We need a four-axis palletizing robot arm with a gripper for filled bags. It's for feed mills, cement works and packing halls that still stack by hand. We'd build about 300 a year and sell them through dealers who set up the cell themselves, so it should arrive as one product they can bolt to a concrete floor. The halls are dusty and sometimes damp. 400 V three-phase and 6 bar air are there, and the controller comes in its own cabinet.

It has to carry 110 kg at 2.4 m, gripper included, and the bags weigh 10 to 50 kg. Pallets stand on conveyors. Between 1.2 m and 2 m from the turning axis, a bag must go down anywhere from 0.6 m to 2.1 m above the floor, and stay level all the way. The arm should slew at 145°/s through at least 150° each way, and the gripper should turn at 400°/s through at least 270° each way. It also lays a cardboard sheet between layers. If air or power fails, the bag stays in the gripper and the arm stays up.

Dealers have limited space and lifting gear: at most 1.1 m square on the floor and 1.7 tonnes in all. Some will want their own grippers, so use the ISO 9409-1 tool face with six M10 on a 125 mm circle. Others already have foundations, so the arm's own foot must take eight M24 on an 800 mm circle, in four pairs 15° apart.

## Design

**Where the bags have to go**

The gripper counts against the 110 kg, so a 50 kg bag leaves 60 kg for it. That limit shapes the claw more than strength does.

I use a 945 mm lower arm and a 1,025 mm upper arm, with the shoulder 260 mm ahead of the turning axis and the flange 220 mm ahead of the wrist. With the lower arm 80° forward and the upper arm 10° down, the flange is 260 + 931 + 1,009 + 220 = 2,420 mm out.

Height is the harder requirement. The claw's fingers sweep 430 mm below the flange. With the arm's foot on the floor, the highest the fingertips can work at 2 m is about 1,169 mm, far short of 2.1 m. A 1,168 mm pedestal moves the window at 2 m to 459–2,337 mm. The price is that the lowest layers on a pallet standing on the floor are out of reach, because the flange never comes below about 710 mm.

The pedestal has four legs and twelve rails of 140 × 6 mm box section. It is sawn and welded, which suits 300 a year. Its feet span 990 mm. The top seats are milled after welding, since welding pulls the plate out of flat.

**Keeping the drives low**

The obvious layout puts the third drive at the elbow. Motor and reducer weigh about 67 kg, which adds 67 × 9.81 × 0.945 = 620 N·m to the shoulder. I estimate the shoulder's static load at up to 3,500 N·m already, so the total of at least 4,120 would exceed the reducer's rated 3,700. Both arm drives therefore sit at the shoulder, facing each other in the frame's cheeks. The right one turns the lower arm. The left one turns a 400 mm crank, and a rod parallel to the lower arm passes its motion to the upper arm's tail. The controller holds the two arm angles within 70° of each other, because beyond that the parallelogram flattens and the rod loses its lever.

A driven wrist could keep the bag level, but it needs a fifth drive at the worst place. Two levelling rods and a triangular link do it passively. The upper rod's short side is 300 mm long and points 40° up, so its lever is the same at both ends of the upper arm's travel: 300 × sin 20° = 103 mm. The lower rod's lever shrinks to 285 × sin 19° = 93 mm with the lower arm fully back.

The lower rod is bowed by 74 mm to pass over the shoulder, so it works in bending. I estimate 9 kN in a 1 g start. Over a 60 × 38 mm section that gives 9,000 × 74 / 20,700 = 32 MPa, plus 5 MPa direct. At the drive's full peak, about 22 kN, it is (32 + 5) × 22 / 9 = 90 MPa. Heat-treated A356 lasts only at about 60 MPa, and a broken rod would let the claw tip, so this rod is cast in ductile iron, whose fatigue limit is well above 90 MPa.

**Torque and speed**

The three main motors are alike but for motor 1's brake: 24 N·m rated, 70 N·m peak, 5,500 rpm. At ratio 201 they give 4,820 N·m at the shoulder, so the reducers set the limit at 3,700 rated and 9,300 peak. The drives cap the current to suit the reducers' peaks: 42 A on axes 2 and 3, 31 A on axis 1 and 11 A on axis 6. The lower arm moves at 110°/s and the upper at 120°/s, which needs 3,685 and 4,020 rpm.

Axis 1 has a hollow reducer behind a 23:145 gear pair, 224.5 in all, and 145°/s asks 5,426 rpm. Its ratings are 3,130 and 7,840 N·m. Its own bearings carry the frame, so I need no separate slewing ring. They allow 20,580 N·m of tilt, against an estimated 11,000 in a fast move.

Axis 6 has ratio 81 and needs 5,400 rpm for 400°/s. Claw and bag have roughly 7 kg·m² about the flange, so reaching full speed in 0.2 s takes 7 × 35 = 245 N·m of the rated 410.

**Castings and pivots**

Base, frame, both arms, crank, link, parallel rod, lower levelling rod and wrist housing are sand-cast ductile iron. At 300 a year, patterns and cores make sense, and casting gives hollow arms with their bosses in one piece. Crank and upper arm are austempered before they are machined, since they grow a little in the treatment. The lower arm is a box of about 160 × 240 mm with 13 mm walls. The drive's peak torque puts only 9.3 × 10⁶ / 430,000 = 22 MPa into it away from the windows. Beside them the stress is still to be worked out. The upper arm has 9 mm walls, growing to 14 mm at the nose, where three windows open it.

Elbow and wrist run on taper roller bearings. A 1.5 mm gap behind each cone lets the lock nut set the preload. Crank and lower arm share two spherical roller bearings whose outer rings float, so only the reducers locate the links sideways. Shafts and pins are turned and ground from 42CrMo4.

Rubber dampers catch the two arm axes 1° past their travel. On axis 1 a 50 mm pin under the frame meets a damper on the base at either end.

**A claw that holds without air**

Two rows of nine steel fingers swing 55° to close under the bag. I estimate 170 N·m on a jaw at full speed and reach, which is 170 / 0.095 = 1.8 kN at its crank. A 63 mm cylinder gives 1.87 kN at 6 bar, so acting directly it would barely hold, and it would drop the bag when the air fails. I put a toggle between them that stops 5° past dead centre. The bag's load then only pulls the piston against its end cap.

Fingers 10 mm thick and hollow 30 mm bars keep the claw near 60 kg. A presser steadies the bag from above. Eight 32 mm cups on two lifters take the cardboard sheet, and they reach 64 mm below the open fingers.

**Lines through the joints**

Ten lines rise through a 76 mm bore in axis 1. They have 750 mm between clamps to take ±165°, which is 220° per metre for cable rated at 360°. Four of them go on through the arm: in a sleeve at the shoulder, in conduit at the elbow and in an open loop at the wrist. The connector box behind the base is welded stainless steel with gaskets. Four buttons on it release the brakes, with the controller's 24 V and its key switch at manual. In a full blackout the mains can't feed them, and someone pinned couldn't be freed. The cabinet therefore has a 24 V battery of 7 Ah for brakes and buttons, which lasts over an hour at their 4 A. Only the buttons can draw on it: the relay that frees the brakes in normal running is held by the mains, so a power cut still sets them and the arm stays up. A released arm drops, so it must be slung or propped first.

**Building and servicing it**

The base goes under the axis 1 reducer and frame, and that unit is lowered onto two guide sleeves on the pedestal. Lower arm and crank go between the cheeks as one unit, and the reducers are pushed in from outside. Upper arm, rods, wrist and claw follow. Four screws from above free the claw. A 10 mm pin through the frame zeroes each of the three main axes.

**Check against the brief**

- **Reach and payload:** 2,420 mm, met. The payload isn't shown yet, since an estimate leaves only 5 % in hand: iron instead of aluminium in the lower rod adds 9 × 9.81 × 0.473 = 42 N·m and the thick turning disc 7, so axis 2 bears a static 3,450 + 42 + 7 = 3,499 N·m of its rated 3,700. The moving parts have to be weighed and this sum redone; above 3,700, the castings must get lighter. Strength in an emergency stop is to be tested: I estimate 295 MPa in the crank's neck and 260 MPa in the upper arm's nose. Plain ductile iron yields at 320, which is a thin margin, and wrist, cables and lower arm leave little room for thicker sections. Both are therefore cast in austempered ductile iron, whose yield of about 500 is 1.7 times the higher stress.
- **Bags of 10 to 50 kg:** to be tested. The claw's estimated 60 kg leaves nothing in hand under the 110 kg, so it has to be weighed, and lightened if it is over. The shut fingers leave a channel only about 350 mm wide, so wider bags get squeezed. One that stops the toggle short of dead centre isn't locked in, so the controller lets the arm lift a bag only when both jaws' end switches report shut. Dead centre comes 3 mm before the end of the piston's stroke, and the switches are set to its last 2 mm. The buyer has to name the widest bag; if the jaws can't shut on it, their pivots must move apart.
- **Set-down heights:** met, 459 to 2,337 mm at 2 m, the worst radius.
- **Level bags:** met by the two parallelograms: the rods match their arms at 945 and 1,025 mm, and the short sides match at 285 and 300 mm.
- **Speeds and travel:** met at a full 400 V, 145°/s over ±165° and 400°/s over ±300°. The motors then turn at 5,426 and 5,400 of their 5,500 rpm, so mains 10 % low, which gives about 0.9 × 5,500 = 4,950, would miss both speeds. The drives need a boosted DC link, and running on low mains voltage is to be tested.
- **Air or power failure:** met by calculation. The jaw valves are piped to rest with the jaws shut. The arm brakes hold 40 × 201 = 8,040 N·m against 3,500. On axis 1 the same brake would reach 8,980 N·m, above the reducer's 7,840 peak. Motor 1 therefore has a weaker one, rated 20 N·m, whose highest torque of 34 N·m makes 34 × 224.5 = 7,633 N·m. The frame runs on further with it, so a power cut at full speed has to be tested. So has one on axes 2 and 3: a brake rated 40 N·m can grip harder too, and above 9,300 / 201 = 46 N·m it passes their reducers' peak. With motor 1's spread it would reach 40 × 34 / 20 = 68, so motors 2 and 3 need brakes whose highest torque stays under 46.
- **Cardboard sheet, dust and damp:** to be tested. Blackened screws rust in damp and need a zinc-flake coat first. Feed dust can explode, so I must ask the buyer whether any hall is a zoned area.
- **Floor area:** met, 990 mm square. Each foot takes five M16 floor anchors, and their hold in the dealer's concrete is to be tested.
- **Mass:** met by estimate, 935 + 500 + 60 = 1,495 kg.
- **Tool face, foot, 400 V and 6 bar:** met for the screw circles, threads, recess and supplies. The tool face's 80 mm recess is 10.5 mm deep, so a dealer's own gripper may have a spigot of up to 10 mm. The turning disc is 36 mm thick for this, because its screw heads lie beneath the recess. A 30 mm disc would leave a recess of only 4.5 mm, too shallow for a standard spigot. I plan on a mean draw of 3.1 kW, still to be metered.

Two more points stay open. A full-speed crash bends the axis 1 stop pin, which is then renewed, as are dampers that took such a crash. Whether the pin still stops the arm is to be calculated, and it must be thicker if not. The wrist loop is exposed and will wear first, so it needs a protective sleeve.

design.py (build123d, millimetres) builds the pieces and their assembly, and ends with product, the parts list, where each made piece names the folder of its shop programs. Its other words: bodies: what moves as one, the first standing still; joins: how the copies of a body hold; joints: a tree, each at 0 in the pose drawn; stops: copies that meet at the end of a range; loops: pins that close a linkage; couples: gears, screws, belts and cables; cables: drawn only; order: each copy with the way it comes from, and how far; show: about six seconds of the product at work; stands: false if it is held, hung or bolted down; mounted: what a wall, door or bench holds; yearly: how many are made in a year; spec: the ratings, loads, sizes and flows of such a product; drives: what moves each axis; tools: tool points with their payload; unit: two parts of one bought reducer or screw; tolerances: datums, sizes and fits that matter, by piece. Part 1 of 5:

FILE: design.py
"""Four-axis palletizing robot, 110 kg at 2.4 m, on a welded pedestal, with a pneumatic bag claw.

Each link is drawn about its own pivot with X forward, Y to the robot's left and Z up. Turned pieces lie along Z.
"""
import math
from collections import namedtuple
from functools import cache

from build123d import *


# A hole: "drill", "tap", "ream" or "flat" (flat-bottomed); depth is that of the full diameter or thread, and plugs have a fine pitch.
Hole = namedtuple("Hole", "kind at along d depth fine", defaults=(0,))
# A machined face of diameter `face` at `at`, looking along `out`, with bores of (diameter, depth) in it.
Seat = namedtuple("Seat", "at out face bores")
UP, DOWN, LEFT, RIGHT, FRONT, BACK = (0, 0, 1), (0, 0, -1), (0, 1, 0), (0, -1, 0), (1, 0, 0), (-1, 0, 0)
SIDES = (1, -1)


def polar(radius, angle):
    return radius * math.cos(math.radians(angle)), radius * math.sin(math.radians(angle))


def ring(diameter, count, start=0.0):
    return [polar(diameter / 2, start + 360 * k / count) for k in range(count)]


def corners(width, height):
    return [(i * width / 2, j * height / 2) for i in SIDES for j in SIDES]


# ---- Skeleton
SHOULDER_X, SHOULDER_Z = 260, 742.5
LOWER_ARM, UPPER_ARM, CRANK = 945, 1025, 400
FLANGE_X, FLANGE_DROP = 220, 257.5
REAR_PIN, FRONT_PIN = polar(285, 151), polar(300, 40)  # short sides of the two levelling parallelograms
BASE_TURN, AXIS_1, AXIS_2, AXIS_3, AXIS_6 = 135, 54, 28, 24, 40
TRAVEL_1, TRAVEL_2, TRAVEL_3, TRAVEL_6, FOLD = (-165, 165), (-42, 85), (-20, 120), (-300, 300), 70  # axis 3 stays within FOLD of axis 2
OVERRUN = 1  # from each end of axes 2 and 3 to its dampers
SYNC_1, SYNC_2, SYNC_3 = -160, -35, -15  # here a 10 mm pin drops through the frame into the link to zero the axis; axis 6 is zeroed at 0

# ---- Shop allowances
DRAFT, STOCK, LEAD_IN, LEAD_ANGLE, PRESS, SLIP = 1.5, 2.5, 0.8, 30, 0.06, 0.04
LARGE_PRESS, LARGE_SLIP, SEAT_FIT, BEARING_FIT, FINE, EDGE_BREAK = 0.08, 0.1, 0.035, 0.02, 1.5, 0.5
# Beside a dowel or a register, a diamond pin only clocks: its lands stand across the line between the two, whose length may then be 0.1 off
DOWEL_D, DOWEL_SEAT, DIAMOND_SHANK, DIAMOND_D, DIAMOND_LAND, DIAMOND_WAIST = 10, 12, 10.02, 9.98, 2, 7.5  # the shank is pressed in, H7/p6
PITCH = {3: 0.5, 4: 0.7, 5: 0.8, 6: 1, 8: 1.25, 10: 1.5, 12: 1.75, 14: 2, 16: 2, 20: 2.5, 24: 3}
CLEAR = {3: 3.4, 4: 4.5, 5: 5.5, 6: 6.6, 8: 9, 10: 11, 12: 13.5, 14: 15.5, 16: 17.5, 24: 25}
LEAN, LEAD_SLOPE = math.tan(math.radians(DRAFT)), math.tan(math.radians(LEAD_ANGLE))

# ---- Base and axis 1
BASE_FLAT, BASE_RIM, BASE_ROOF, BASE_TOP, BASE_WALL = 342, 14, 158, 180, 20
FOOT_R, FOOT_WIDTH, FOOT_TOP = 470, 216, 46
FOOT_BOLTS = [polar(400, 45 + 90 * k + 7.5 * s) for k in range(4) for s in SIDES]
NECK_D, NECK_TOP, NECK_UNDER, CARRIER_Z = 366, 238, 191, 233
CARRIER_D, TUBE_D, TUBE_BORE, TUBE_TOP = 300, 85, 76, 436
CARRIER_ANGLES = [15 * k - 37.5 for k in range(6)]
CARRIER_R = 122
CARRIER_BOLTS = [polar(CARRIER_R, 120 * g + a) for g in range(3) for a in CARRIER_ANGLES]
MODULE, GEAR_TEETH, PINION_TEETH, BACKLASH, CYCLOID_1 = 2.5, 145, 23, 0.2, 2778 / 78
MOTOR_1_ANGLE, MOTOR_1_Z = 126, 435
MOTOR_1 = polar(MODULE * (GEAR_TEETH + PINION_TEETH) / 2, MOTOR_1_ANGLE)
DECK_R, DECK_UNDER, DECK_TOP, MOTOR_PAD_UNDER = 250, 372, 426, 378
SILL_UNDER, SILL_TOP, SILL_FRONT, WALL_TOP = 377, 430, 418, 627.5
DECK_BOLTS = [polar(228, MOTOR_1_ANGLE + 180 + 13.5 * (k - 11.5)) for k in range(24)]
DECK_DOWELS = [polar(228, MOTOR_1_ANGLE + a) for a in (99, 261)]
STOP_R, STOP_D, LUG_WIDTH, LUG_TOP = 295, 50, 52, 258
OIL_FILLER, OIL_DRAIN = Plane((-40, -165, DECK_TOP)), Plane((*polar(NECK_D / 2, 300), 212), UP, (*polar(1, 300), 0))
SUMP = polar(54, 300)
BOTTOM_SCREWS = [polar(BASE_FLAT - 10, 90 * k) for k in range(4)]

# ---- Connector box: a shell welded tight, with a bulkhead and a gasket toward the base, under a gasketed lid
BOX_X, BOX_WIDTH, BOX_DEPTH, BOX_HEIGHT, BOX_Z = -BASE_FLAT - 3, 240, 160, 180, 98
EARTH_AT = (BOX_X, -105, 95)
EARTH_WAY = (24, [(-EARTH_AT[1], EARTH_AT[2] - BOX_Z)])  # the gasket seals round it
SHEET, BEND_R, BOX_RIM, BOX_FLANGE_T, GASKET_T, GASKET_SET = 2, 2, 18, 4, 3, 2.5
BOX_SCREWS, BOX_FLANGE_WIDTH, BOX_WINDOW = corners(BOX_WIDTH + 26, 96), BOX_WIDTH + 48, (160, 110, 8)
LID_SCREWS = [(s * (BOX_DEPTH - BOX_RIM) / 2, k * (BOX_WIDTH / 2 - SHEET - BOX_RIM / 2)) for s in SIDES for k in (-1, 0, 1)]

# ---- Motors: flange, length, bolt circle, screw, flange thickness, spigot, shaft diameter, shaft length, thread in the shaft
Motor = namedtuple("Motor", "side length circle screw flange spigot shaft reach centre")
MAIN_MOTOR, WRIST_MOTOR = Motor(180, 228, 200, 10, 20, 130, 28, 58, 10), Motor(130, 220, 145, 8, 12, 110, 19, 35, 6)
MOTOR_LID, GEAR_FIT, GEAR_GRIP = 40, 0.03, 6

# ---- O-rings of the gearboxes, squeezed by a fifth: bore, cord, middle plane and the root of a groove on a spigot
Gland = namedtuple("Gland", "bore cord z root", defaults=(0,))
SQUEEZED, GROOVE_WIDTH = 0.8, 1.3


def spigot_gland(d, cord, z):
    root = d - 2 * SQUEEZED * cord
    return Gland(math.floor(root), cord, z, root)


def face_gland(bore, cord, z):
    return Gland(bore, cord, z + SQUEEZED * cord / 2)


def motor_gland(motor):
    return spigot_gland(motor.spigot, 2, -2.7)


# ---- Shoulder, from the middle plane outward
OUTPUT_Y, CHEEK_IN, CASE_Y, CHEEK_OUT, COVER_Y, MOTOR_Y = 128, 150, 185, 222, 228, 272
HEAD_R, COVER_D, COVER_RIM, CASE_ROOM, CASE_D, OUTPUT_D = 188, 350, 26, 310, 250, 222
COVER_BOLTS = ring(330, 16, 11.25)
COVER_PLUGS = [polar(132, a) for a in (-68, 112)]
CASE_BOLTS = ring(274, 24, 7.5)
OUTPUT_BOLTS = [polar(r, 120 * g + a) for g in range(3) for r, angles in ((94, (-27, -9, 9, 27)), (68, (-22, 0, 22))) for a in angles]
HUB_R, HUB_LEFT, HUB_WAY, CRANK_IN = 125, 58, 84, 66
HUB_BORE, SPACER_T = 68, 4  # the bearings' outer rings float in the hub, so only the reducers place arm and crank sideways

# ---- Pivots; bearings are bore, outside, width
SHOULDER_BEARING, ELBOW_BEARING, SMALL_TAPER, ROD_BEARING, NEEDLE = (55, 100, 31), (50, 80, 20), (40, 68, 19), (40, 80, 28), (35, 55, 20)
ELBOW_HUB, ELBOW_GAP, ELBOW_CUP, ELBOW_FACE = 78, 86, 100, 140
NOSE, WRIST_GAP, WRIST_CUP, WRIST_FACE = 42, 48, 59, 97
CONE_GAP = 1.5  # behind each cone of elbow and wrist, so that its lock nut sets the preload
FORK_GAP, FORK_FACE, FORK_R = 28, 62, 56
ROD_FACE, CIRCLIP = 22, (83.5, 2.65, 2.5)  # DIN 472 for an 80 bore: groove, its width and the ring's thickness
LINK_IN, LINK_OUT, PIN_FACE = 142, 212, 172
EYE_IN, EYE_MID, EYE_OUT, EYE_R = 175, 195, 226, 45
ROD_BOW, BOW_DEPTH, BOW_WIDTH, ROD_WIDTH = 74, 60, 38, 34  # the lower rod's bow bends it, so its section is the larger

# ---- Arm bodies: station along the link, then the section's limits and corner radius
LOWER_ROWS = [  # z, x0, x1, y0, y1, r
    (10, -70, 84, -116, 112, 26), (150, -52, 106, -120, 118, 26), (300, -42, 118, -120, 120, 26), (460, -36, 120, -120, 120, 26),
    (620, -40, 116, -122, 122, 26), (770, -58, 102, -128, 128, 22), (900, -72, 82, -130, 130, 16), (LOWER_ARM, -72, 72, -130, 130, 14)]
UPPER_ROWS = [  # x, z0, z1, y0, y1, r
    (-300, 10, 66, -56, 56, 16), (-235, 8, 92, -62, 62, 22), (-150, 4, 156, -66, 66, 28), (-70, 2, 186, -68, 68, 30), (40, 2, 193, -68, 68, 30),
    (200, 14, 183, -68, 68, 30), (400, 18, 160, -65, 65, 30), (600, 2, 128, -60, 60, 28), (800, -20, 92, -53, 53, 25), (930, -36, 60, -44, 44, 20), (UPPER_ARM, -40, 40, -36, 36, 14)]
LOWER_WALL, UPPER_WALL = 13, 9
NOSE_WALL, NOSE_START = 14, 800  # the upper arm's wall grows inward to the nose, where three windows open it
LOWER_WINDOW = (44, 545, 210, 62, 94)  # centre x, z, length, width, slant
UPPER_WINDOWS = [(95, 106, 200, 44, -6), (640, 52, 120, 42, -7), (892, 13, 116, 34, -9)]
UPPER_BOSSES = [(-92, 92, 71), (-40, 96, 72), (245, 76, 72), (250, 116, 72), (317, 64, 71), (322, 104, 71), (798, 12, 57), (802, 50, 57)]  # x, z, face
LOWER_BOSSES = [(58, 380), (40, 352), (42, 312), (58, 284)]
LOWER_BEADS, UPPER_BEADS = [(1, 843, 11), (43, 752, 9)], [(215, 23, 8)]  # x, z, r: they round the edges that the conduit passes

# ---- The arm's harness: diameter and lane of the wrist motor's two cables, the tool cable and the air hose
HARNESS = [(9, -16), (7, -6), (8, 4), (10, 15)]
COMB_LENGTH, COMB_T, COMB_REACH = 46, 15, 14  # combs carry it in both arms and on the claw; each place has its Z along the screw and its X toward the cables
LOWER_COMB, UPPER_COMB, CLAW_COMB = Plane((58, -23, 475), BACK, LEFT), Plane((640, -24, 44), UP, LEFT), Plane((110, 0, 0), FRONT, UP)
# The four lines cross each joint as a bundle: the shoulder in a braided sleeve, the elbow in a corrugated conduit NW 23, and the wrist in a free loop.
# A rubber-lined clip holds them on each side of elbow and wrist, so that nothing slides; its place is given like a comb's
BUNDLE_D, CONDUIT_D, BUNDLE_LANES = 23, 28.5, ring(12.8, 4, 135)
LINING, CLIP_WIDTH, CLIP_TAB, CLIP_NECK, NOSE_PAD = 3, 15, 1.6, 11, 56
LOWER_CLIP, UPPER_CLIP = Plane((46, -17, 618), (-1, 0, -0.18), LEFT), Plane((317, -17, 64), (0.18, 0, 1), LEFT)  # the key reaches the upper one through a boss
NOSE_CLIP = Plane((1002, 17, NOSE_PAD - 17 * LEAN), BACK, (0, LEAN, 1))


# Clamps take the pull and twist of axis 1 off the plugs: all ten lines hang in one under the base's roof, and each branch has one on the frame
LEAD_X, LEAD_D, SIGNAL_D, CLAMP_HEIGHT, CLAMP_Z = 15, 16, 7, 34, 17
TUBE_LINES = [HARNESS[2][0], HARNESS[3][0], *[SIGNAL_D, LEAD_D] * 3, HARNESS[0][0], HARNESS[1][0]]
TUBE_LANES = ring(46, len(TUBE_LINES), 9)
ENTRY_Z, ENTRY_PITCH = 120, 21  # they leave the box through a sealed entry frame, in two rows of five
BASE_LANES = [(ENTRY_PITCH * (sorted(v for u, v in TUBE_LANES if u * x > 0).index(y) - 2), ENTRY_Z - math.copysign(ENTRY_PITCH / 2, x)) for x, y in TUBE_LANES]
BASE_CLAMP, BASE_CLAMP_SCREWS = Plane((-265, 0, BASE_ROOF), BACK, DOWN), [(0, s * 75) for s in SIDES]
HARNESS_CLAMP, CLAMP_SCREWS = Plane((150, 0, SILL_TOP)), [(0, s * 45) for s in SIDES]
TWIN_CLAMPS = [Plane((10, 200, DECK_TOP), LEFT, UP), Plane((150, -88, SILL_TOP)), Plane((68, 186, 520), LEFT, BACK)]


def comb_hole(plane, depth=10, d=6):
    return Hole("tap", tuple(plane.origin), tuple(-plane.z_dir), d, depth)


# ---- Wrist
WRIST_TOP, WRIST_UNDER, WRIST_R, MOTOR_FACE, MOTOR_FACE_R = -118, -175, 99, 136, 35
WRIST_BOLTS, DISC_BOLTS, DISC_DOWEL = ring(175, 8), ring(54, 6), polar(52, 180)
DISC_D, DISC_HEIGHT, TOOL_PILOT = 160, 36, 80  # ISO 9409-1-125-6-M10
TOOL_BOLTS, (TOOL_DOWEL, CLAW_DOWEL) = ring(125, 6, 30), ring(125, 2)

# ---- Dampers: length, width, height, and the screws' pitch and offset; each place has its Z out of the casting
Damper = namedtuple("Damper", "length width height pitch offset")
DAMPER, POST_DAMPER = Damper(64, 36, 20, 40, 0), Damper(80, 50, 34, 44, -11)
DAMPER_GRIP, SLEEVE_D, SLEEVE_FLANGE = 5, 9, 1.5  # the screws' low heads stay under the whole stroke
BASE_DAMPERS = [Plane((-STOP_R, s * LUG_WIDTH / 2, 232), FRONT, (0, s, LEAN)) for s in SIDES]
# Axis 2 ends on the frame's front wall and on a lug of its ear
WALL_DAMPERS = [Plane((408, y, WALL_TOP), LEFT, UP) for y in (-66, 0, 66)]
ARM_SEAT, ARM_DAMPER_Y = -62, -76
ARM_DAMPERS = [Plane((ARM_SEAT, ARM_DAMPER_Y, z), UP, (-1, -LEAN, 0)) for z in (192, 258)]
# Axis 3 ends on a post under the left reducer, between two dogs of the crank
POST_ANGLE, POST_HALF, DOG_IN, DOG_OUT = -75, 20, 123, 147  # the front dog passes beside the screws
STOP_POST = Pos(SHOULDER_X, 0, SHOULDER_Z) * Rot(0, -POST_ANGLE, 0)
POST_DAMPERS = [Plane(STOP_POST * Plane((166, DOG_IN, s * POST_HALF), (s, 0, 0), (0, 0, s)).location) for s in SIDES]
# The parallelogram folds until the fork of the crank, or of the upper arm, meets the lower arm's back
FOLD_REACH = polar(CRANK, FOLD + OVERRUN)
FOLD_SEAT, FOLD_Y, FOLD_LEVELS = -54, 43, (round(FOLD_REACH[1]), LOWER_ARM - round(FOLD_REACH[1]))
FOLD_PAD, FOLD_WALL = (40, 67), 15  # half the length and width of their two pads, which are cored out from inside to this wall
FOLD_DAMPERS = [Plane((FOLD_SEAT, s * FOLD_Y, z), UP, (-1, s * LEAN, 0)) for z in FOLD_LEVELS for s in SIDES]


def damper_screws(size):
    return [(s * size.pitch / 2, size.offset) for s in SIDES]


def damper_holes(planes, size=DAMPER, depth=14):
    return [Hole("tap", tuple(p.from_local_coords(at)), tuple(-p.z_dir), 6, depth) for p in planes for at in damper_screws(size)]


def oil_port(plane, depth):
    return [Hole("drill", tuple(plane.origin), tuple(-plane.z_dir), 14, depth), Hole("tap", tuple(plane.origin), tuple(-plane.z_dir), 16, 14, FINE)]


def motor_bolts(motor, turn=0):
    return ring(motor.circle, 4, 45 + turn)


def both_sides(x, y, z, face, bores):
    return [Seat((x, s * y, z), (0, s, 0), face, bores) for s in SIDES]


# ---- What is machined in each casting
BASE_SEATS = [Seat((0, 0, NECK_TOP), UP, NECK_D + 4, [(CARRIER_D, NECK_TOP - CARRIER_Z), (TUBE_D, 54)]), Seat((0, 0, NECK_UNDER), DOWN, 290, [])]
# Two guide sleeves round opposite foot bolts place the robot. The second seat is bored twice along the line between them, so that they can't bind
LOCATOR_D, LOCATOR_SEAT, LOCATOR_TOP, LOCATORS = 35, 10, 16, FOOT_BOLTS[::4]
LOCATOR_SEATS = [Seat(tuple(Vector(at) + Vector(at).normalized() * off), DOWN, 0, [(LOCATOR_D, LOCATOR_TOP + 1)]) for at, offsets in zip(LOCATORS, ([0], [-0.5, 0.5])) for off in offsets]
FOOT_SEATS = [seat for x, y in FOOT_BOLTS for seat in (Seat((x, y, 0), DOWN, 84, []), Seat((x, y, FOOT_TOP - 2), UP, 48, []))]
FOOT_HOLES = [Hole("drill", (x, y, FOOT_TOP), DOWN, CLEAR[24], FOOT_TOP + 4) for x, y in FOOT_BOLTS]
JACK_HOLES = [Hole("tap", (x, y, FOOT_TOP), DOWN, 10, 36) for x, y in ring(890, 4, 45)]  # they hold the casting while it is faced
BASE_HOLES = [
    *[Hole("drill", (x, y, CARRIER_Z), DOWN, CLEAR[16], 46) for x, y in CARRIER_BOLTS],
    *[Hole("tap", (x, y, BASE_RIM), UP, 6, 14) for x, y in BOTTOM_SCREWS],
    *[Hole("tap", (BOX_X, y, BOX_Z + z), FRONT, 6, 13) for y, z in BOX_SCREWS],
    *[Hole("tap", tuple(BASE_CLAMP.from_local_coords(at)), UP, 6, 14) for at in BASE_CLAMP_SCREWS],
    *oil_port(OIL_DRAIN, 130), Hole("drill", (*SUMP, CARRIER_Z), DOWN, 10, 21),
    Hole("tap", EARTH_AT, FRONT, 6, 14), Hole("ream", (-STOP_R, 0, LUG_TOP), DOWN, 10, 12), *damper_holes(BASE_DAMPERS)]

TUBE_WAY, PINION_WAY = 92, MAIN_MOTOR.spigot - 2 * STOCK
# A collar lifts the tube's way over the deck, and a second seal in its top keeps dust and water off the oil seal; the deck's pocket drains beside the gear case
TUBE_SEAL, COLLAR_D, COLLAR_TOP, POCKET_FLOOR = (100, 9), 122, 430, 406
COLLAR_SEAT, DECK_DRAINS = Seat((0, 0, COLLAR_TOP), UP, 0, [TUBE_SEAL]), [(232, s * 119) for s in SIDES]
STOP_SEAT = SILL_TOP - SILL_UNDER - 2
LOAD_HOLES, LOAD_FACE = [(339, 529), (110, 520), (110, 580)], CHEEK_OUT + 3  # bosses for extra load on the frame
FRAME_PROPS = [(385, 480), (101, 616)]  # it lies on cast props to be bored; drilling the right ones off leaves two dimples
EAR_HOLES = [(60, 908), (72, 872), (112, 908)]  # they hold the casting while it is bored
SILL_HOLES = [(x, s * y) for x, y in ((265, 60), (335, 45), (360, 95)) for s in SIDES]  # they hold the casting while its deck is faced
ARM_SYNC, CRANK_SYNC = (200, 124), (195, 211)  # radius and angle of the zeroing holes about the shoulder
SHOULDER_SEATS = both_sides(SHOULDER_X, COVER_Y, SHOULDER_Z, COVER_D + 12, [(CASE_ROOM, COVER_Y - CASE_Y), (CASE_D, 64)])
DECK_SEATS = [
    Seat((0, 0, DECK_UNDER), DOWN, 2 * DECK_R + 4, []), Seat((*MOTOR_1, DECK_UNDER), DOWN, 164, [(MAIN_MOTOR.spigot, MOTOR_1_Z - DECK_UNDER + 0.5)]),
    Seat((*MOTOR_1, MOTOR_1_Z), UP, 226, [(MAIN_MOTOR.spigot, 6)]), Seat((0, 0, DECK_UNDER), DOWN, 0, [(TUBE_SEAL[0], 10)]), Seat((STOP_R, 0, SILL_TOP - STOP_SEAT), DOWN, STOP_D + 8, [(STOP_D, STOP_SEAT + 3)])]
DECK_PIN_HOLES = [Hole("ream", (x, y, DECK_UNDER), UP, DOWEL_D, DOWEL_SEAT + 1) for x, y in DECK_DOWELS]
FRAME_HOLES = [
    *[Hole("tap", (SHOULDER_X + x, s * COVER_Y, SHOULDER_Z + z), (0, -s, 0), 8, 21) for s in SIDES for x, z in COVER_BOLTS],
    *[Hole("tap", (SHOULDER_X + x, s * CASE_Y, SHOULDER_Z + z), (0, -s, 0), 12, 25) for s in SIDES for x, z in CASE_BOLTS],
    *[Hole("tap", (x, y, DECK_UNDER), UP, 12, 24) for x, y in DECK_BOLTS],
    *[Hole("tap", (MOTOR_1[0] + x, MOTOR_1[1] + y, MOTOR_1_Z), DOWN, 10, 24) for x, y in motor_bolts(MAIN_MOTOR, MOTOR_1_ANGLE)],
    *[Hole("drill", (x, -DECK_R, z), LEFT, 25, DECK_R - CHEEK_OUT + 0.2) for x, z in FRAME_PROPS],
    Hole("ream", (*polar(STOP_R, 180 - SYNC_1), SILL_TOP), DOWN, 10, 56), *[Hole("drill", (x, y, SILL_TOP), DOWN, 16, 56) for x, y in DECK_DRAINS],
    *[Hole("ream", (SHOULDER_X + x, y, SHOULDER_Z + z), along, 10, depth) for (x, z), y, along, depth in ((polar(*ARM_SYNC), -168, LEFT, 32), (polar(*CRANK_SYNC), CHEEK_OUT, RIGHT, 74))],
    *oil_port(OIL_FILLER, 56), *damper_holes(WALL_DAMPERS), *damper_holes(POST_DAMPERS, POST_DAMPER), *(comb_hole(plane, 14) for plane in TWIN_CLAMPS),
    *[Hole("tap", tuple(HARNESS_CLAMP.from_local_coords(at)), DOWN, 8, 20) for at in CLAMP_SCREWS]]
FRAME_FIRST_HOLES = [
    *[Hole("drill", (x, -168, z), LEFT, 6.5, 32) for x, z in EAR_HOLES],
    *[Hole("tap", (x, s * LOAD_FACE, z), (0, -s, 0), 10, 33) for s in SIDES for x, z in LOAD_HOLES],
    *[Hole(kind, (x, y, SILL_TOP), DOWN, d, depth) for x, y in SILL_HOLES for kind, d, depth in (("drill", 6.75, 56), ("tap", 8, 20))]]

LOWER_SEATS = [
    Seat((0, -OUTPUT_Y - 4, 0), RIGHT, 2 * HUB_R + 2, [(OUTPUT_D, 4)]), Seat((0, HUB_LEFT, 0), LEFT, 146, [(SHOULDER_BEARING[1], HUB_BORE)]),
    *both_sides(0, ELBOW_FACE, LOWER_ARM, 120, [(ELBOW_BEARING[1] - SEAT_FIT, ELBOW_FACE - ELBOW_CUP), (72, 58)])]
LOWER_SIDE_HOLES = [Hole("tap", (x, s * 124, z), (0, -s, 0), 8, 22) for s in SIDES for x, z in LOWER_BOSSES]
ARM_ZERO, CRANK_ZERO = polar(ARM_SYNC[0], ARM_SYNC[1] + SYNC_2), polar(CRANK_SYNC[0], CRANK_SYNC[1] + SYNC_3)
LOWER_HOLES = [*(Hole("tap", (x, -OUTPUT_Y, z), LEFT, 12, 19) for x, z in OUTPUT_BOLTS), *damper_holes(ARM_DAMPERS), *damper_holes(FOLD_DAMPERS, depth=FOLD_WALL + 4),
               comb_hole(LOWER_COMB), comb_hole(LOWER_CLIP, d=5), Hole("ream", (ARM_ZERO[0], -124, ARM_ZERO[1]), LEFT, 10, 20)]

FORK_BORE = [(50, 38)]
CRANK_SEATS = [
    Seat((0, OUTPUT_Y + 4, 0), LEFT, 2 * HUB_R + 2, [(OUTPUT_D, 4)]), Seat((0, CRANK_IN, 0), RIGHT, 104, [(60, 62.5)]),
    *both_sides(-CRANK, FORK_FACE, 0, 92, FORK_BORE)]
CRANK_EYES = [  # they hold the casting while it is bored
    *[Hole("drill", (x, DOG_OUT, z), RIGHT, 8.5, depth) for x, z, depth in ((75, 180, 26), (-89, -174, 65))],  # in the tips of the stop dogs
    *[Hole("drill", (55 - CRANK, s * 60, z), (0, -s, 0), 8.5, 36) for s in SIDES for z in (20, -20)]]
CRANK_HOLES = [*(Hole("tap", (x, OUTPUT_Y, z), RIGHT, 12, 19) for x, z in OUTPUT_BOLTS), Hole("ream", (CRANK_ZERO[0], 122, CRANK_ZERO[1]), RIGHT, 10, 15)]

UPPER_SEATS = [
    *both_sides(0, ELBOW_HUB, 0, 96, [(50, 50)]), *both_sides(UPPER_ARM, NOSE, 0, 74, [(40, 38)]), *both_sides(-CRANK, FORK_FACE, 0, 92, FORK_BORE)]
ELBOW_HUB_R = 62
LOCK_PLANES = [Plane((x, s * 52, z), LEFT, (x, 0, z)) for s in SIDES for x, z in [polar(ELBOW_HUB_R, 222)]]
UPPER_SIDE_HOLES = [Hole("tap", (x, s * y, z), (0, -s, 0), 10, 22) for s in SIDES for x, z, y in UPPER_BOSSES]
UPPER_HOLES = [
    *[Hole(kind, tuple(p.origin - p.z_dir * sunk), tuple(-p.z_dir), d, depth) for p in LOCK_PLANES for kind, sunk, d, depth in (("drill", 0, 14, 14), ("tap", 14, 10, 28))],
    comb_hole(UPPER_COMB), comb_hole(UPPER_CLIP, d=5), comb_hole(NOSE_CLIP, d=5)]

PIN_BORE = [(40, 44)]
FRAME_PIN_SEAT = Seat((SHOULDER_X + REAR_PIN[0], -PIN_FACE, SHOULDER_Z + REAR_PIN[1]), RIGHT, 84, PIN_BORE)
LINK_SEATS = [
    Seat((0, -LINK_OUT, 0), RIGHT, 104, [(SMALL_TAPER[1] - SEAT_FIT, 39), (60, 48)]), Seat((0, -LINK_IN, 0), LEFT, 104, [(SMALL_TAPER[1] - SEAT_FIT, 25)]),
    *[Seat((x, -PIN_FACE, z), RIGHT, 84, PIN_BORE) for x, z in (REAR_PIN, FRONT_PIN)]]
PARALLEL_SEATS = [Seat((x, ROD_FACE, 0), LEFT, 102, [(ROD_BEARING[1] - SEAT_FIT, ROD_FACE + ROD_BEARING[2] / 2)]) for x in (0, LOWER_ARM)]


def rod_holes(length, start, z=0):
    return [Hole("drill", (x, -18, z), LEFT, 6, 38) for x in (start, length - start)]


def rod_seats(length):
    return [seat for x in (0, length) for seat in (
        Seat((x, EYE_MID - EYE_OUT, 0), RIGHT, 94, [(68, 21.2), (NEEDLE[1] - SEAT_FIT, 44)]), Seat((x, EYE_MID - EYE_IN, 0), LEFT, 94, [(68, 10.2)]))]


# Two small holes hold each rod on the mill's table
PARALLEL_HOLES, LOWER_ROD_HOLES, UPPER_ROD_HOLES = rod_holes(LOWER_ARM, 85), rod_holes(LOWER_ARM, 240, ROD_BOW), rod_holes(UPPER_ARM, 130)

WRIST_SEATS = [
    *both_sides(0, WRIST_FACE, 0, 96, [(SMALL_TAPER[1] - SEAT_FIT, WRIST_FACE - WRIST_CUP), (62, 53)]),
    Seat((FRONT_PIN[0], -PIN_FACE, FRONT_PIN[1]), RIGHT, 84, PIN_BORE),
    Seat((FLANGE_X, 0, WRIST_UNDER), DOWN, 2 * WRIST_R + 4, [(160, 22), (WRIST_MOTOR.spigot, WRIST_TOP - WRIST_UNDER + STOCK)])]
WRIST_PLUGS = [Plane((FLANGE_X + x, y, -146), UP, (x, y, 0)) for x, y in (polar(WRIST_R, a) for a in (-14, 14))]
WRIST_HOLES = [
    *[Hole("tap", (FLANGE_X + x, y, WRIST_UNDER), UP, 8, 19) for x, y in WRIST_BOLTS],
    *[Hole("tap", (FLANGE_X + x, y, WRIST_TOP), DOWN, 8, 16) for x, y in motor_bolts(WRIST_MOTOR)],
    *[Hole(kind, tuple(p.origin), tuple(-p.z_dir), *size) for p in WRIST_PLUGS for kind, *size in (("tap", 12, 14, FINE), ("drill", 8, 48))],
    Hole("ream", (FLANGE_X + WRIST_R, 0, -141), BACK, 6, 10)]  # a two-pin gauge joins it to the hole in the disc's rim to zero axis 6
WRIST_FIRST_HOLES = [Hole("drill", (x, 3 - WRIST_FACE, z), LEFT, 6.5, 27) for x, z in ((200, 120), (200, -40), (110, 60), (130, 10))]  # they hold it to be bored

# ---- Turned pieces: outside and inside as points (diameter, z), both going up; thread is (diameter, pitch, length) at the top end
Turned = namedtuple("Turned", "outside inside thread", defaults=((), None))


def stepped(start, *steps, lead=-1.0):
    """A run of (diameter, end) steps from `start`, chamfered at both ends; a positive lead chamfers a bore."""
    points, z = [], start
    for d, end in steps:
        points += [(d, z), (d, end)]
        z = end
    (d0, z0), *middle, (d1, z1) = points
    return [(d0 + 2 * lead, z0), (d0, z0 + abs(lead)), *middle, (d1, z1 - abs(lead)), (d1 + 2 * lead, z1)]


def stub_shaft(seat_d, seat, collar_d, collar, *steps):
    """A pressed seat, a collar with a lead-in for the lip seal, bearing journals and the thread of a lock nut."""
    points = stepped(-seat, (seat_d, 0), (collar_d, collar), *steps)
    k = points.index((collar_d, collar))
    (_, journal), (d, end) = steps[-2:]
    return Turned([*points[:k], (collar_d, collar - 2), (collar_d - 2, collar), *points[k + 1:]], (), (d, FINE, end - journal))


ELBOW_NUT, LINK_CONE, LINK_NUT = ELBOW_CUP + ELBOW_BEARING[2], LINK_IN + 6, LINK_OUT - 20
# The taper bearings of elbow and wrist pull on their shafts through the lock nuts, so these seats have the heavier fit
ELBOW_STUB = (50 + LARGE_PRESS, 48, 60, ELBOW_CUP - ELBOW_HUB - CONE_GAP, (50 + BEARING_FIT, ELBOW_NUT - ELBOW_HUB - 3), (50, 54))
ELBOW_SHAFT = stub_shaft(*ELBOW_STUB)
LINK_SHAFT = stub_shaft(*ELBOW_STUB, (45, LINK_CONE - ELBOW_HUB), (40 + BEARING_FIT, LINK_NUT - ELBOW_HUB - 3), (40, 124))
WRIST_SHAFT = stub_shaft(40 + LARGE_PRESS, 36, 50, WRIST_CUP - NOSE - CONE_GAP, (40 + BEARING_FIT, 33), (40, 46))
WASHER_T, WASHER_RELIEF, PIN_COLLAR = 3, 0.5, 10
ROD_PIN = stub_shaft(40 + PRESS, 33, 45, PIN_COLLAR, (35 + BEARING_FIT, 33), (35, 45))
SUPPORT_WASHER = Turned([*stepped(0, (62, WASHER_T - WASHER_RELIEF), lead=-0.3), (42, WASHER_T - WASHER_RELIEF), (41, WASHER_T)],
                        stepped(0, (35.2, WASHER_T), lead=0.3))  # its boss clamps the inner ring only
FORK_SHAFT = Turned(stepped(-54, (40 + BEARING_FIT, ROD_BEARING[2] / 2), (50 + PRESS, FORK_FACE)))
FORK_SHAFT_HOLES = [Hole("tap", (0, 0, -54), UP, 12, 22), Hole("tap", (0, 0, FORK_FACE), DOWN, 16, 24)]
FORK_SLEEVE = Turned(stepped(ROD_BEARING[2] / 2, (50 - SLIP, FORK_FACE + 0.5), (64, FORK_FACE + 5)), stepped(ROD_BEARING[2] / 2, (40.06, 57), (CLEAR[12], FORK_FACE + 5), lead=0.5))
JOURNAL = Turned(stepped(HUB_LEFT - 2 * SHOULDER_BEARING[2] - SPACER_T, (55 + BEARING_FIT, HUB_LEFT), (68, CRANK_IN), (60 + PRESS, 120)))
INNER_SPACER = Turned(stepped(0, (66, SPACER_T), lead=-0.5), stepped(0, (55.2, SPACER_T), lead=0.5))
SEAL_TRACK = (DECK_UNDER - 6, TUBE_TOP)  # of the cable tube, induction hardened and ground
CABLE_TUBE = Turned(stepped(NECK_UNDER - 6, (94, NECK_UNDER), (TUBE_D + LARGE_PRESS, CARRIER_Z), (TUBE_D - 0.1, TUBE_TOP)), stepped(NECK_UNDER - 6, (TUBE_BORE, TUBE_TOP), lead=1.5))
STOP_PIN = Turned(stepped(-215, (STOP_D - 1, -STOP_SEAT - 9), (STOP_D + PRESS, 0), (STOP_D + 8, 4)))  # a crash bends it, and it is then renewed
GUIDE_SLEEVE = Turned([*stepped(-LOCATOR_SEAT, (LOCATOR_D + PRESS, -0.5), (LOCATOR_D - 0.08, 8))[:-1], (LOCATOR_D - 6, LOCATOR_TOP)],
                      stepped(-LOCATOR_SEAT, (26, LOCATOR_TOP), lead=0.5))  # its cone finds the base from 3 mm off
ELBOW_CAP = Turned([(78, -6), (ELBOW_BEARING[1] + PRESS, -5), (ELBOW_BEARING[1] + PRESS, 0), (88, 0), (88, 8), (86, 9), (70, 9), (70, 14), (66, 16)])
PILOT_DEPTH, ADAPTER_D, ADAPTER_T, ADAPTER_BOLTS = 4, 260, 15, ring(230, 4, 45)  # the whole claw comes off the adapter by four screws from above
ADAPTER_PILOTS = stepped(-ADAPTER_T - PILOT_DEPTH + 0.5, (TOOL_PILOT - SLIP, PILOT_DEPTH), lead=-0.5)
ADAPTER_RIM = [(TOOL_PILOT - SLIP, -ADAPTER_T), *stepped(-ADAPTER_T, (ADAPTER_D, 0), lead=-EDGE_BREAK), (TOOL_PILOT - SLIP, 0)]
ADAPTER = Turned([*ADAPTER_PILOTS[:2], *ADAPTER_RIM, *ADAPTER_PILOTS[2:]],
                 stepped(-ADAPTER_T - PILOT_DEPTH + 0.5, (60, 5 - ADAPTER_T), (24, PILOT_DEPTH), lead=0.5))
ADAPTER_HOLES = [*(Hole("drill", (x, y, 0), DOWN, CLEAR[10], ADAPTER_T + 2) for x, y in TOOL_BOLTS + ADAPTER_BOLTS), comb_hole(CLAW_COMB, ADAPTER_T + 3),
                 *(Hole("ream", (x, y, 0), DOWN, DOWEL_D, ADAPTER_T + 2) for x, y in (TOOL_DOWEL, CLAW_DOWEL))]
# The disc is the floor of the axis 6 oil bath: a drain plug closes its middle, and each screw has an O-ring in the joint face
DISC_RECESS, DISC_PLUG, SCREW_RING = 10.5, 20, 1.5  # the recess takes a dealer's spigot of up to 10
SCREW_GLAND = face_gland(CLEAR[14], SCREW_RING, DISC_HEIGHT - SQUEEZED * SCREW_RING)
DISC = Turned(stepped(0, (DISC_D, DISC_HEIGHT + 3)), stepped(0, (TOOL_PILOT, DISC_RECESS), (DISC_PLUG - FINE, DISC_HEIGHT), (140, DISC_HEIGHT + 3), lead=0.5))
DISC_DRAIN = Hole("tap", (0, 0, DISC_RECESS), UP, DISC_PLUG, 14, FINE)
DISC_RING_SEATS = [Hole("flat", (x, y, DISC_HEIGHT), DOWN, 19, SQUEEZED * SCREW_RING) for x, y in DISC_BOLTS]
DISC_HOLES = [
    *[Hole(kind, (x, y, DISC_RECESS - 0.5), UP, d, depth) for x, y in DISC_BOLTS for kind, d, depth in (("flat", 23, 15), ("drill", CLEAR[14], 28))],
    *[Hole("tap", (x, y, 0), UP, 10, 18) for x, y in TOOL_BOLTS], Hole("ream", (*TOOL_DOWEL, 0), UP, DOWEL_D, DOWEL_SEAT + 1)]
DISC_PIN_HOLES = [Hole("ream", (*DISC_DOWEL, DISC_HEIGHT), DOWN, DOWEL_D, DOWEL_SEAT + 1), Hole("ream", (DISC_D / 2, 0, DISC_HEIGHT - 8), BACK, 6, 9)]
COVER_TOP, COVER_STEP, COVER_ROOM = MOTOR_Y - COVER_Y, 36, 13
COVER = Turned([(CASE_ROOM - 2.1, -12), (CASE_ROOM - 0.1, -10), (CASE_ROOM - 0.1, 0), (COVER_D, 0), (COVER_D, COVER_RIM - 2), (COVER_D - 4, COVER_RIM), (310, COVER_RIM),
                (292, COVER_STEP), (238, COVER_STEP), (232, COVER_TOP)], stepped(-12, (297, COVER_ROOM), (MAIN_MOTOR.spigot, COVER_TOP), lead=0.8))
COVER_GROOVE = (305.2, -8, -4)  # diameter and walls, for a 305 x 3 O-ring
COVER_GRIP = 17
COVER_HOLES = [
    *[Hole(kind, (x, y, COVER_RIM), DOWN, d, depth) for x, y in COVER_BOLTS for kind, d, depth in (("flat", 15, COVER_RIM - COVER_GRIP), ("drill", CLEAR[8], 28))],
    *[Hole("tap", (x, y, COVER_TOP), DOWN, 10, 23) for x, y in motor_bolts(MAIN_MOTOR)], *[Hole("tap", (x, y, COVER_STEP), DOWN, 16, 28, FINE) for x, y in COVER_PLUGS]]
PINION_Z, PINION_WIDTH, PINION_BORE, KEY_W, KEYWAY = 340, 29, MAIN_MOTOR.shaft + GEAR_FIT, 8, 3.3
PINION_LENGTH, PINION_STEP = MOTOR_1_Z - 6 - PINION_Z, MOTOR_1_Z - MAIN_MOTOR.reach - GEAR_GRIP + WASHER_T - PINION_Z
PINION = Turned(stepped(0, (MODULE * (PINION_TEETH + 2), PINION_WIDTH), (48, PINION_LENGTH), lead=-0.5), stepped(0, (36, PINION_STEP), (PINION_BORE, PINION_LENGTH), lead=0.5))

# ---- Sheet round the base
BOX_MID = BOX_X - GASKET_SET - BOX_FLANGE_T - BOX_DEPTH / 2
PLUGS = {"power": (-58, 0), "signal": (10, 36), "tool": (10, -36), "air": (62, 0)}  # on the connector plate
POWER_HOLES, POWER_CUTOUT = corners(32, 130), (35, 112, 3)  # bulkhead housing of size 24B
ENTRY_AT, ENTRY_CUTOUT, ENTRY_T = (0, ENTRY_Z - BOX_Z), (112, 44, 3), 17  # split cable entry frame of size 24B
ENTRY_SCREWS = [(y, ENTRY_AT[1] + x) for x, y in POWER_HOLES]
ROUND_HOLES = [(0, s * 23) for s in SIDES]
BUTTON_D, BUTTONS = 12, [(38 + 17 * k, -70) for k in range(4)]  # they release the brakes, and the lid's eave guards them
POWER_SCREWS = [(PLUGS["power"][0] + x, PLUGS["power"][1] + y) for x, y in POWER_HOLES]
PLUG_SCREWS = [(x, y + dy) for x, y in list(PLUGS.values())[1:] for _, dy in ROUND_HOLES]
CLINCH = {4: (5.4, 7.9), 5: (6.4, 8.7)}  # hole and outside of the clinch nuts
BOARD_T, BOARD_LENGTH, STANDOFF = 1.6, 120, 10
MEASURING_BOARD, BRAKE_BOARD, BATTERY_Y = (52, 80), (-20, 54), -72  # centre y and width


def board_holes(width):
    return corners(BOARD_LENGTH - 10, width - 10)


STANDOFFS = [*((x, y + mid) for mid, width in (MEASURING_BOARD, BRAKE_BOARD) for x, y in board_holes(width)), (-38, BATTERY_Y), (38, BATTERY_Y)]
RESOLVER_SOCKETS, LINK_SOCKET, BATTERY_SOCKET = [(x, y) for x in (50, 38) for y in (-16, 16)], (-18, 30), (-50, -18)
BRAKE_SOCKETS, BUTTON_SOCKETS = [(-25, -18), (20, -18)], [(24 * k - 36, 20) for k in range(4)]
LID_EAVE, BOTTOM_T = 60, 3
BRACKET_SLANT, BRACKET_LENGTH, BRACKET_WIDTH, BRACKET_T, BRACKET_LIP = 56, 175, 96, 3, 60
BRACKET_AT = (250, 52)  # the middle of its lower end, from the wrist pivot
BRACKET_SCREWS = [(FLANGE_X + 8, 82), (FLANGE_X + 32, 82)]

# ---- Pedestal
POST, POST_WALL, POST_PITCH, LEG = 140, 6, 570, 1100
PAD, PAD_T, PAD_PITCH, GUSSET_T, KNEE_T = 300, 20, 690, 15, 10
ANCHOR_PITCH = PAD - 60
ANCHORS = [*corners(ANCHOR_PITCH, ANCHOR_PITCH)[:3], *[(ANCHOR_PITCH / 2, 20)[::s] for s in SIDES]]  # for M16 floor anchors, along each foot's outer edges
ANCHOR_HOLES = [Hole("flat", (x, y, PAD_T), DOWN, 20, PAD_T + 1) for x, y in ANCHORS]
PAD_HOLES = [Hole("drill", (at, at, PAD_T), DOWN, 8.5, PAD_T + 2) for s in SIDES for at in [(POST_PITCH - PAD_PITCH) / 2 + s * 45]]  # inside the leg; they hold the foot on the mill's table
RAIL_LEVELS = (250, 610, PAD_T + LEG - POST / 2)
CAP_T, TOP_T, TOP_SIDE, TOP_CORNER, TOP_SEAT = 10, 40, 820, 120, 2
PEDESTAL = PAD_T + LEG + CAP_T + TOP_T - TOP_SEAT
TOP_SEATS = [Seat((*at, TOP_T - TOP_SEAT), UP, 84, [(LOCATOR_D, LOCATOR_SEAT)] * (at in LOCATORS)) for at in FOOT_BOLTS]
TOP_HOLES = [Hole("tap", (x, y, TOP_T), DOWN, 24, 47) for x, y in FOOT_BOLTS]
TOP_FIRST_HOLES, CAP_HOLES = ([Hole("drill", (x, y, t), DOWN, 8.5, t + 2) for x, y in ring(560, 4)] for t in (TOP_T, CAP_T))  # they hold each plate on the mill's table

# ---- Claw: X along the finger rows, Z up from the top of its plate
CLAW_T, CLAW_LENGTH, BEAM_W, BEAM_H, BEAM_X, BEAM_LENGTH = 20, 500, 40, 80, 138, 720
CLAW_WIDTH, BEAM_Z = 2 * BEAM_X + BEAM_W, -CLAW_T - BEAM_H / 2
JAW_Y, BLOCK_HEIGHT, BLOCK_PITCH, BLOCK_FOOT = 175, 36.5, 105, 15  # UCP205 pillow blocks; their M10 holes take the slot nuts' M8 screws on washers
JAW_Z = -CLAW_T - BEAM_H - BLOCK_HEIGHT
BEAM_BOLTS = corners(2 * BEAM_X, 150) + corners(2 * BEAM_X, 460)
JAW_SHAFT_D, LEVER_X, LEVER_T, LEVER_REACH, LEVER_DROOP = 25, 200, 20, 119, -19
JAW_SHAFT = Turned(stepped(0.2 - LEVER_X - LEVER_T, (JAW_SHAFT_D - 0.02, LEVER_X + LEVER_T - 0.2)))
BAR, FINGERS, FINGER_PITCH, FINGER_T = 30, 9, 92, 10
BAR_WALL = 4  # hollow bars keep the claw under 60 kg
# Each cylinder shuts its jaw through a toggle: a rocker, and two straps to the crank. At the stroke's end the rocker stands 5 degrees past dead centre,
# so the 170 N m of a 50 kg bag at full speed and reach only draw the piston against its end cap, and the jaws stay shut without air
JAW_CRANK, JAW_OPEN, JAW_CRANK_X, JAW_CRANK_T, CRANK_HUB_D, CRANK_HUB_LENGTH = 95, 135, 75, 15, 45, 66
ROCKER_Y, ROCKER_DROP, ROCKER_ARM, ROCKER_LUG, STRAP, STRAP_T, BUSH_D = 66, 24, 68, polar(55, -46.5), 58, 8, 18
ROCKER_BLOCK, ROCKER_SLOT, ROCKER_SCREWS = (70, 50, 40), 36, corners(54, 34)
ROCKER_PIVOT, CRANK_EYE = Vector(ROCKER_Y, -CLAW_T - ROCKER_DROP), Vector(JAW_Y, JAW_Z) + polar(JAW_CRANK, JAW_OPEN)  # Y and Z, with the jaw open


def heading(start, end):
    return math.degrees(math.atan2(end.Y - start.Y, end.X - start.X))


TOGGLE_SPAN = (CRANK_EYE - ROCKER_PIVOT).length
ROCKER_OPEN = heading(ROCKER_PIVOT, CRANK_EYE) - math.degrees(math.acos((ROCKER_ARM ** 2 + TOGGLE_SPAN ** 2 - STRAP ** 2) / (2 * ROCKER_ARM * TOGGLE_SPAN)))
KNEE_EYE, LUG_EYE = (ROCKER_PIVOT + Vector(at).rotate(Axis.Z, ROCKER_OPEN) for at in ((ROCKER_ARM, 0), ROCKER_LUG))
CRANK_HUB = Turned(stepped(0, (CRANK_HUB_D, CRANK_HUB_LENGTH)), stepped(0, (JAW_SHAFT_D, CRANK_HUB_LENGTH), lead=0.5))
JAW_BORE, JAW_SIDE, JAW_STROKE, CLEVIS_PIN = 63, 75, 80, 16  # ISO 15552
ROD_FORK, REAR_FORK = (32, 16), (70, 40)  # width and slot of the ISO 8140 rod clevis and of the MP2 rear clevis
FOOT_REACH, FOOT_T, FOOT_SCREWS = 50, 12, [(s * 26, y) for s in SIDES for y in (-2, -37)]  # ISO 15552 clevis foot AB7, on the end plate
CYLINDER_Y, CYLINDER_Z = FOOT_REACH - BEAM_LENGTH / 2, LUG_EYE.Y
JAW_CYLINDER = LUG_EYE.X - CYLINDER_Y
CLIP = (12, 23, 1.3)  # groove, outside and thickness of the pins' clips
KEY_LENGTH, CRANK_KEY_LENGTH, KEY_SEAT = 28, 63, 8.5

LEVERS, KEYS = [s * (LEVER_X + LEVER_T / 2) for s in SIDES], [s * (LEVER_X + 3) for s in SIDES]
LEVER_SLIT, PINCH = 2, (-26, 12)  # a screw across the slit clamps each lever on its shaft
HUB_CAP_T, HUB_SCREWS = 4, ring(40, 4, 45)
END_T, GUIDE_LENGTH, GUIDE_STROKE, LIFTER_Z = 12, 160, 100, -131
GUIDE_SIDE_HOLES, GUIDE_TOP_HOLES, GUIDE_PLATE_HOLES = [(x, z - 40) for x, z in corners(38, 40)], [(19, 13), (-19, -13)], [(18, 10), (-18, -10)]
GUIDE_FACE, SUCTION_BAR, CUP_X = -GUIDE_LENGTH - 12, (240, 30, 25), (-100, -55, 55, 100)
PRESS_T, VALVE_AT, VALVE_PITCH = 5, (-70, 185), 116


# ======================================================================== outlines and features
def belt(circles):
    """The outline that runs anticlockwise round circles (x, y, r); a negative radius is a hollow."""
    runs = []
    for (x0, y0, r0), (x1, y1, r1) in zip(circles, circles[1:] + circles[:1]):
        way = math.atan2(y1 - y0, x1 - x0) - math.acos((r0 - r1) / math.hypot(x1 - x0, y1 - y0))
        out = Vector(math.cos(way), math.sin(way))
        runs.append((Vector(x0, y0) + out * r0, Vector(x1, y1) + out * r1))
    edges = []
    for (start, end), (onward, _) in zip(runs, runs[1:] + runs[:1]):
        edges += [Edge.make_line(start, end), Edge.make_tangent_arc(end, end - start, onward)]
    return Face(Wire(edges))


def disc(x, y, radius):
    return Face(Wire.make_circle(radius, Plane((x, y, 0))))


def slot(x, y, length, width, slant=0):
    dx, dy = polar((length - width) / 2, slant)
    return belt([(x - dx, y - dy, width / 2), (x + dx, y + dy, width / 2)])


def oblong(x0, x1, y0, y1, r):
    return belt([(x1 - r, y1 - r, r), (x0 + r, y1 - r, r), (x0 + r, y0 + r, r), (x1 - r, y0 + r, r)])


def polygon(points):
    return Face(Wire.make_polygon(points))


def slab(outline, start, end, edge=0, draft=DRAFT, plane=Plane.XZ):
    """A drafted pad on an outline in X and Z, from y = start to y = end, its far edge rounded; on Plane.XY it runs along Z."""
    sense = -1 if plane == Plane.XZ else 1
    face, way = plane.offset(sense * start) * outline, plane.z_dir * (sense * (end - start))
    if face.normal_at().dot(way) < 0:
        face = -face
    solid = Solid.extrude_taper(face, way, draft) if draft else Solid.extrude(face, way)
    return solid.fillet(edge, solid.faces().sort_by(Axis((0, 0, 0), way))[-1].edges()) if edge else solid


def pad(outline, start, end, edge=0, draft=DRAFT):
    return slab(outline, start, end, edge, draft, Plane.XY)


def barrel(outline, y0, y1, edge, parting=0):
    """A pad that is drafted both ways from its parting."""
    return slab(outline, parting, y0, edge).fuse(slab(outline, parting, y1, edge))


def faired(rows, count):
    """Rows at even steps, on curves that pass through the given ones and never overshoot them."""
    rates = [[(v - u) / (b[0] - a[0]) for u, v in zip(a, b)] for a, b in zip(rows, rows[1:])]
    slopes = [rates[0], *([2 * p * q / (p + q) if p * q > 0 else 0 for p, q in zip(a, b)] for a, b in zip(rates, rates[1:])), rates[-1]]
    for i in range(count):
        station = rows[0][0] + (rows[-1][0] - rows[0][0]) * i / (count - 1)
        k = min(sum(row[0] <= station for row in rows), len(rows) - 1) - 1
        h = rows[k + 1][0] - rows[k][0]
        t = (station - rows[k][0]) / h
        yield [(1 + 2 * t) * (1 - t) ** 2 * a + t * (1 - t) ** 2 * h * p + t * t * (3 - 2 * t) * b + t * t * (t - 1) * h * q
               for a, b, p, q in zip(rows[k], rows[k + 1], slopes[k], slopes[k + 1])]


def limb(rows, along="x", wall=0, count=16, keep=slice(None)):
    """A loft through rounded sections, drafted to both sides; with a wall, the room inside it."""
    wires = []
    for station, a0, a1, y0, y1, r in list(faired(rows, count))[keep]:
        a0, a1, y0, y1, r = a0 + wall, a1 - wall, y0 + wall, y1 - wall, max(r - wall, 4)
        inset, mid = r + LEAN * ((y1 - y0) / 2 - r), (y0 + y1) / 2
        section = belt([(a1 - r, mid, r), (a1 - inset, y1 - r, r), (a0 + inset, y1 - r, r), (a0 + r, mid, r), (a0 + inset, y0 + r, r), (a1 - inset, y0 + r, r)])
        wires.append((Plane((station, 0, 0), UP, BACK) if along == "x" else Plane.XY.offset(station)) * section.outer_wire())
    return Solid.make_loft(wires)


def turned(profile):
    """A solid of revolution about Z, from points (diameter, z)."""
    return Solid.revolve(polygon([(d / 2, 0, z) for d, z in profile]), 360, Axis.Z)


def pitch_of(hole):
    return hole.fine or PITCH.get(hole.d, 0)


def drill_depth(hole):
    """How deep the drill's full diameter goes."""
    return hole.depth + {"tap": 2.5 * pitch_of(hole), "ream": 1}.get(hole.kind, 0)


def drilled(holes):
    """What drills, taps and reamers take away."""
    tools = []
    for hole in holes:
        d, end = hole.d - pitch_of(hole) if hole.kind == "tap" else hole.d, drill_depth(hole)
        thread = [(hole.d, hole.depth), (d, hole.depth)] if hole.kind == "tap" else []
        tools.append(Plane(hole.at, z_dir=hole.along) * turned([(0, -1), (hole.d, -1), *thread, (d, end), (0, end + 0.3 * d * (hole.kind != "flat"))]))
    return tools


def milled(seats):
    """What facing and boring take away; each step has a lead-in."""
    tools = []
    for seat in seats:
        profile = [(0, STOCK + 1), (seat.face, STOCK + 1), (seat.face, 0)] if seat.face else [(0, 0)]
        z = 0
        for d, depth in seat.bores:
            profile += [(d + 2 * LEAD_IN, z), (d, z - LEAD_IN / LEAD_SLOPE)]
            z = -depth
            profile.append((d, z))
        tools.append(Plane(seat.at, z_dir=seat.out) * turned([*profile, (0, z)]))
    return tools


def cored(seats, proud=STOCK + 1):
    """The cast holes that leave stock in the bores."""
    cores = []
    for seat in (s for s in seats if s.bores):
        profile, z = [(0, proud)], proud
        for d, depth in seat.bores:
            profile += [(d - 2 * STOCK, z), (d - 2 * STOCK, STOCK - depth)]
            z = STOCK - depth
        cores.append(Plane(seat.at, z_dir=seat.out) * turned([*profile, (0, z)]))
    return cores


def boss(seat, root, edge=1.5):
    """The cast pad under a face that looks sideways."""
    x, y, z = seat.at
    return slab(disc(x, z, seat.face / 2 - 2), y - seat.out[1] * root, y + seat.out[1] * STOCK, edge)


def through(outline, reach):
    return slab(outline, -reach, reach, draft=0)


def machined(casting, seats, holes=()):
    with BuildPart() as piece:
        add(casting)
        for tool in milled(seats):
            add(tool, mode=Mode.SUBTRACT)
        for kind in ("flat", "drill", "ream", "tap"):
            if tools := drilled([hole for hole in holes if hole.kind == kind]):
                add(tools, mode=Mode.SUBTRACT)
    return piece.part


# ======================================================================== castings
# No boring mill takes them: seats in line are cut from two sides, the second clocked on the first bore
def plinth(inset):
    """The base's wall in plan: four flats, with a recess over each foot."""
    flat, recess = BASE_FLAT - 24, 346
    quarter = [(flat, -150, 24 - inset), (flat, 150, 24 - inset), (*polar(recess, 33), -18 - inset), (*polar(recess, 57), -18 - inset)]
    return belt([(*tuple(Vector(x, y).rotate(Axis.Z, 90 * k))[:2], r) for k in range(4) for x, y, r in quarter])


def leaning(outline, start, end):
    """The plinth narrows upward."""
    shrink = lambda z: 1 - 0.08 * (z - BASE_RIM) / (BASE_TOP - BASE_RIM)
    return Solid.make_loft([Pos(0, 0, z) * outline.outer_wire().scale(shrink(z), about=(0, 0, 0)) for z in (start, end)], ruled=True)


def base_window(reach):
    return Solid.extrude(Plane.YZ.offset(BOX_X - reach) * (Pos(0, BOX_Z) * centred(*BOX_WINDOW)), (reach + 50, 0, 0))


@cache
def base_skin():
    with BuildPart() as base:
        add(leaning(plinth(0), BASE_RIM, BASE_TOP))
        fillet(base.faces().sort_by(Axis.Z)[-1].edges(), 12)
        add(turned([(0, BASE_TOP - 5), (NECK_D + 44, BASE_TOP - 5), (NECK_D + 44, BASE_TOP - 1), (NECK_D + 12, BASE_TOP + 6),
                    (NECK_D + 2, BASE_TOP + 18), (NECK_D - 1, NECK_TOP + STOCK), (0, NECK_TOP + STOCK)]))
        with PolarLocations(0, 4, 45):
            half = FOOT_WIDTH / 2
            add(pad(belt([(FOOT_R - 42, half - 30, 30), (322, half - 4, 10), (322, 4 - half, 10), (FOOT_R - 42, 30 - half, 30), (FOOT_R - 70, 0, 70)]), BASE_RIM, FOOT_TOP, 6))
        add([pad(disc(x, y, 39), BASE_RIM, -STOCK, 2) for x, y in FOOT_BOLTS])
        lug = LUG_WIDTH / 2 + LEAN * (232 - 170)
        add(pad(oblong(-STOP_R - 40, -STOP_R + 42, -lug, lug, 8), 170, LUG_TOP, 4))
        add(pad(oblong(BOX_X, -270, -150, 150, 5), BASE_RIM, BASE_TOP - 2, 3, draft=0))  # face for the connector box
        with BuildPart(mode=Mode.SUBTRACT) as room:
            add(leaning(plinth(BASE_WALL), BASE_RIM, BASE_ROOF))
            add(turned([(0, 150), (400, 150), (330, NECK_UNDER + 2), (292, NECK_UNDER + 2), (284, NECK_UNDER - STOCK), (0, NECK_UNDER - STOCK)]))
    return base.part


@cache
def cast_base():
    return base_skin().cut(base_window(1), *cored(BASE_SEATS))


def make_base():
    return machined(cast_base(), BASE_SEATS + FOOT_SEATS + LOCATOR_SEATS, BASE_HOLES + FOOT_HOLES + JACK_HOLES)


HEAD, CHEEK_TOE, CHEEK_HEEL = (SHOULDER_X, SHOULDER_Z, HEAD_R), (392, 432, 22), (96, 432, 22)
EAR = (FRAME_PIN_SEAT.at[0], FRAME_PIN_SEAT.at[2])


def frame_room(reach):
    """The cored openings in the cheeks and the front wall."""
    window = Solid.extrude(Plane.YZ.offset(370) * belt([(96, 470, 22), (104, 495, 22), (52, 548, 22), (-52, 548, 22), (-104, 495, 22), (-96, 470, 22)]), (80, 0, 0))
    return [window, through(slot(244, 456, 136, 40), reach), through(disc(SHOULDER_X, SHOULDER_Z, CASE_D / 2 + 2), 168)]
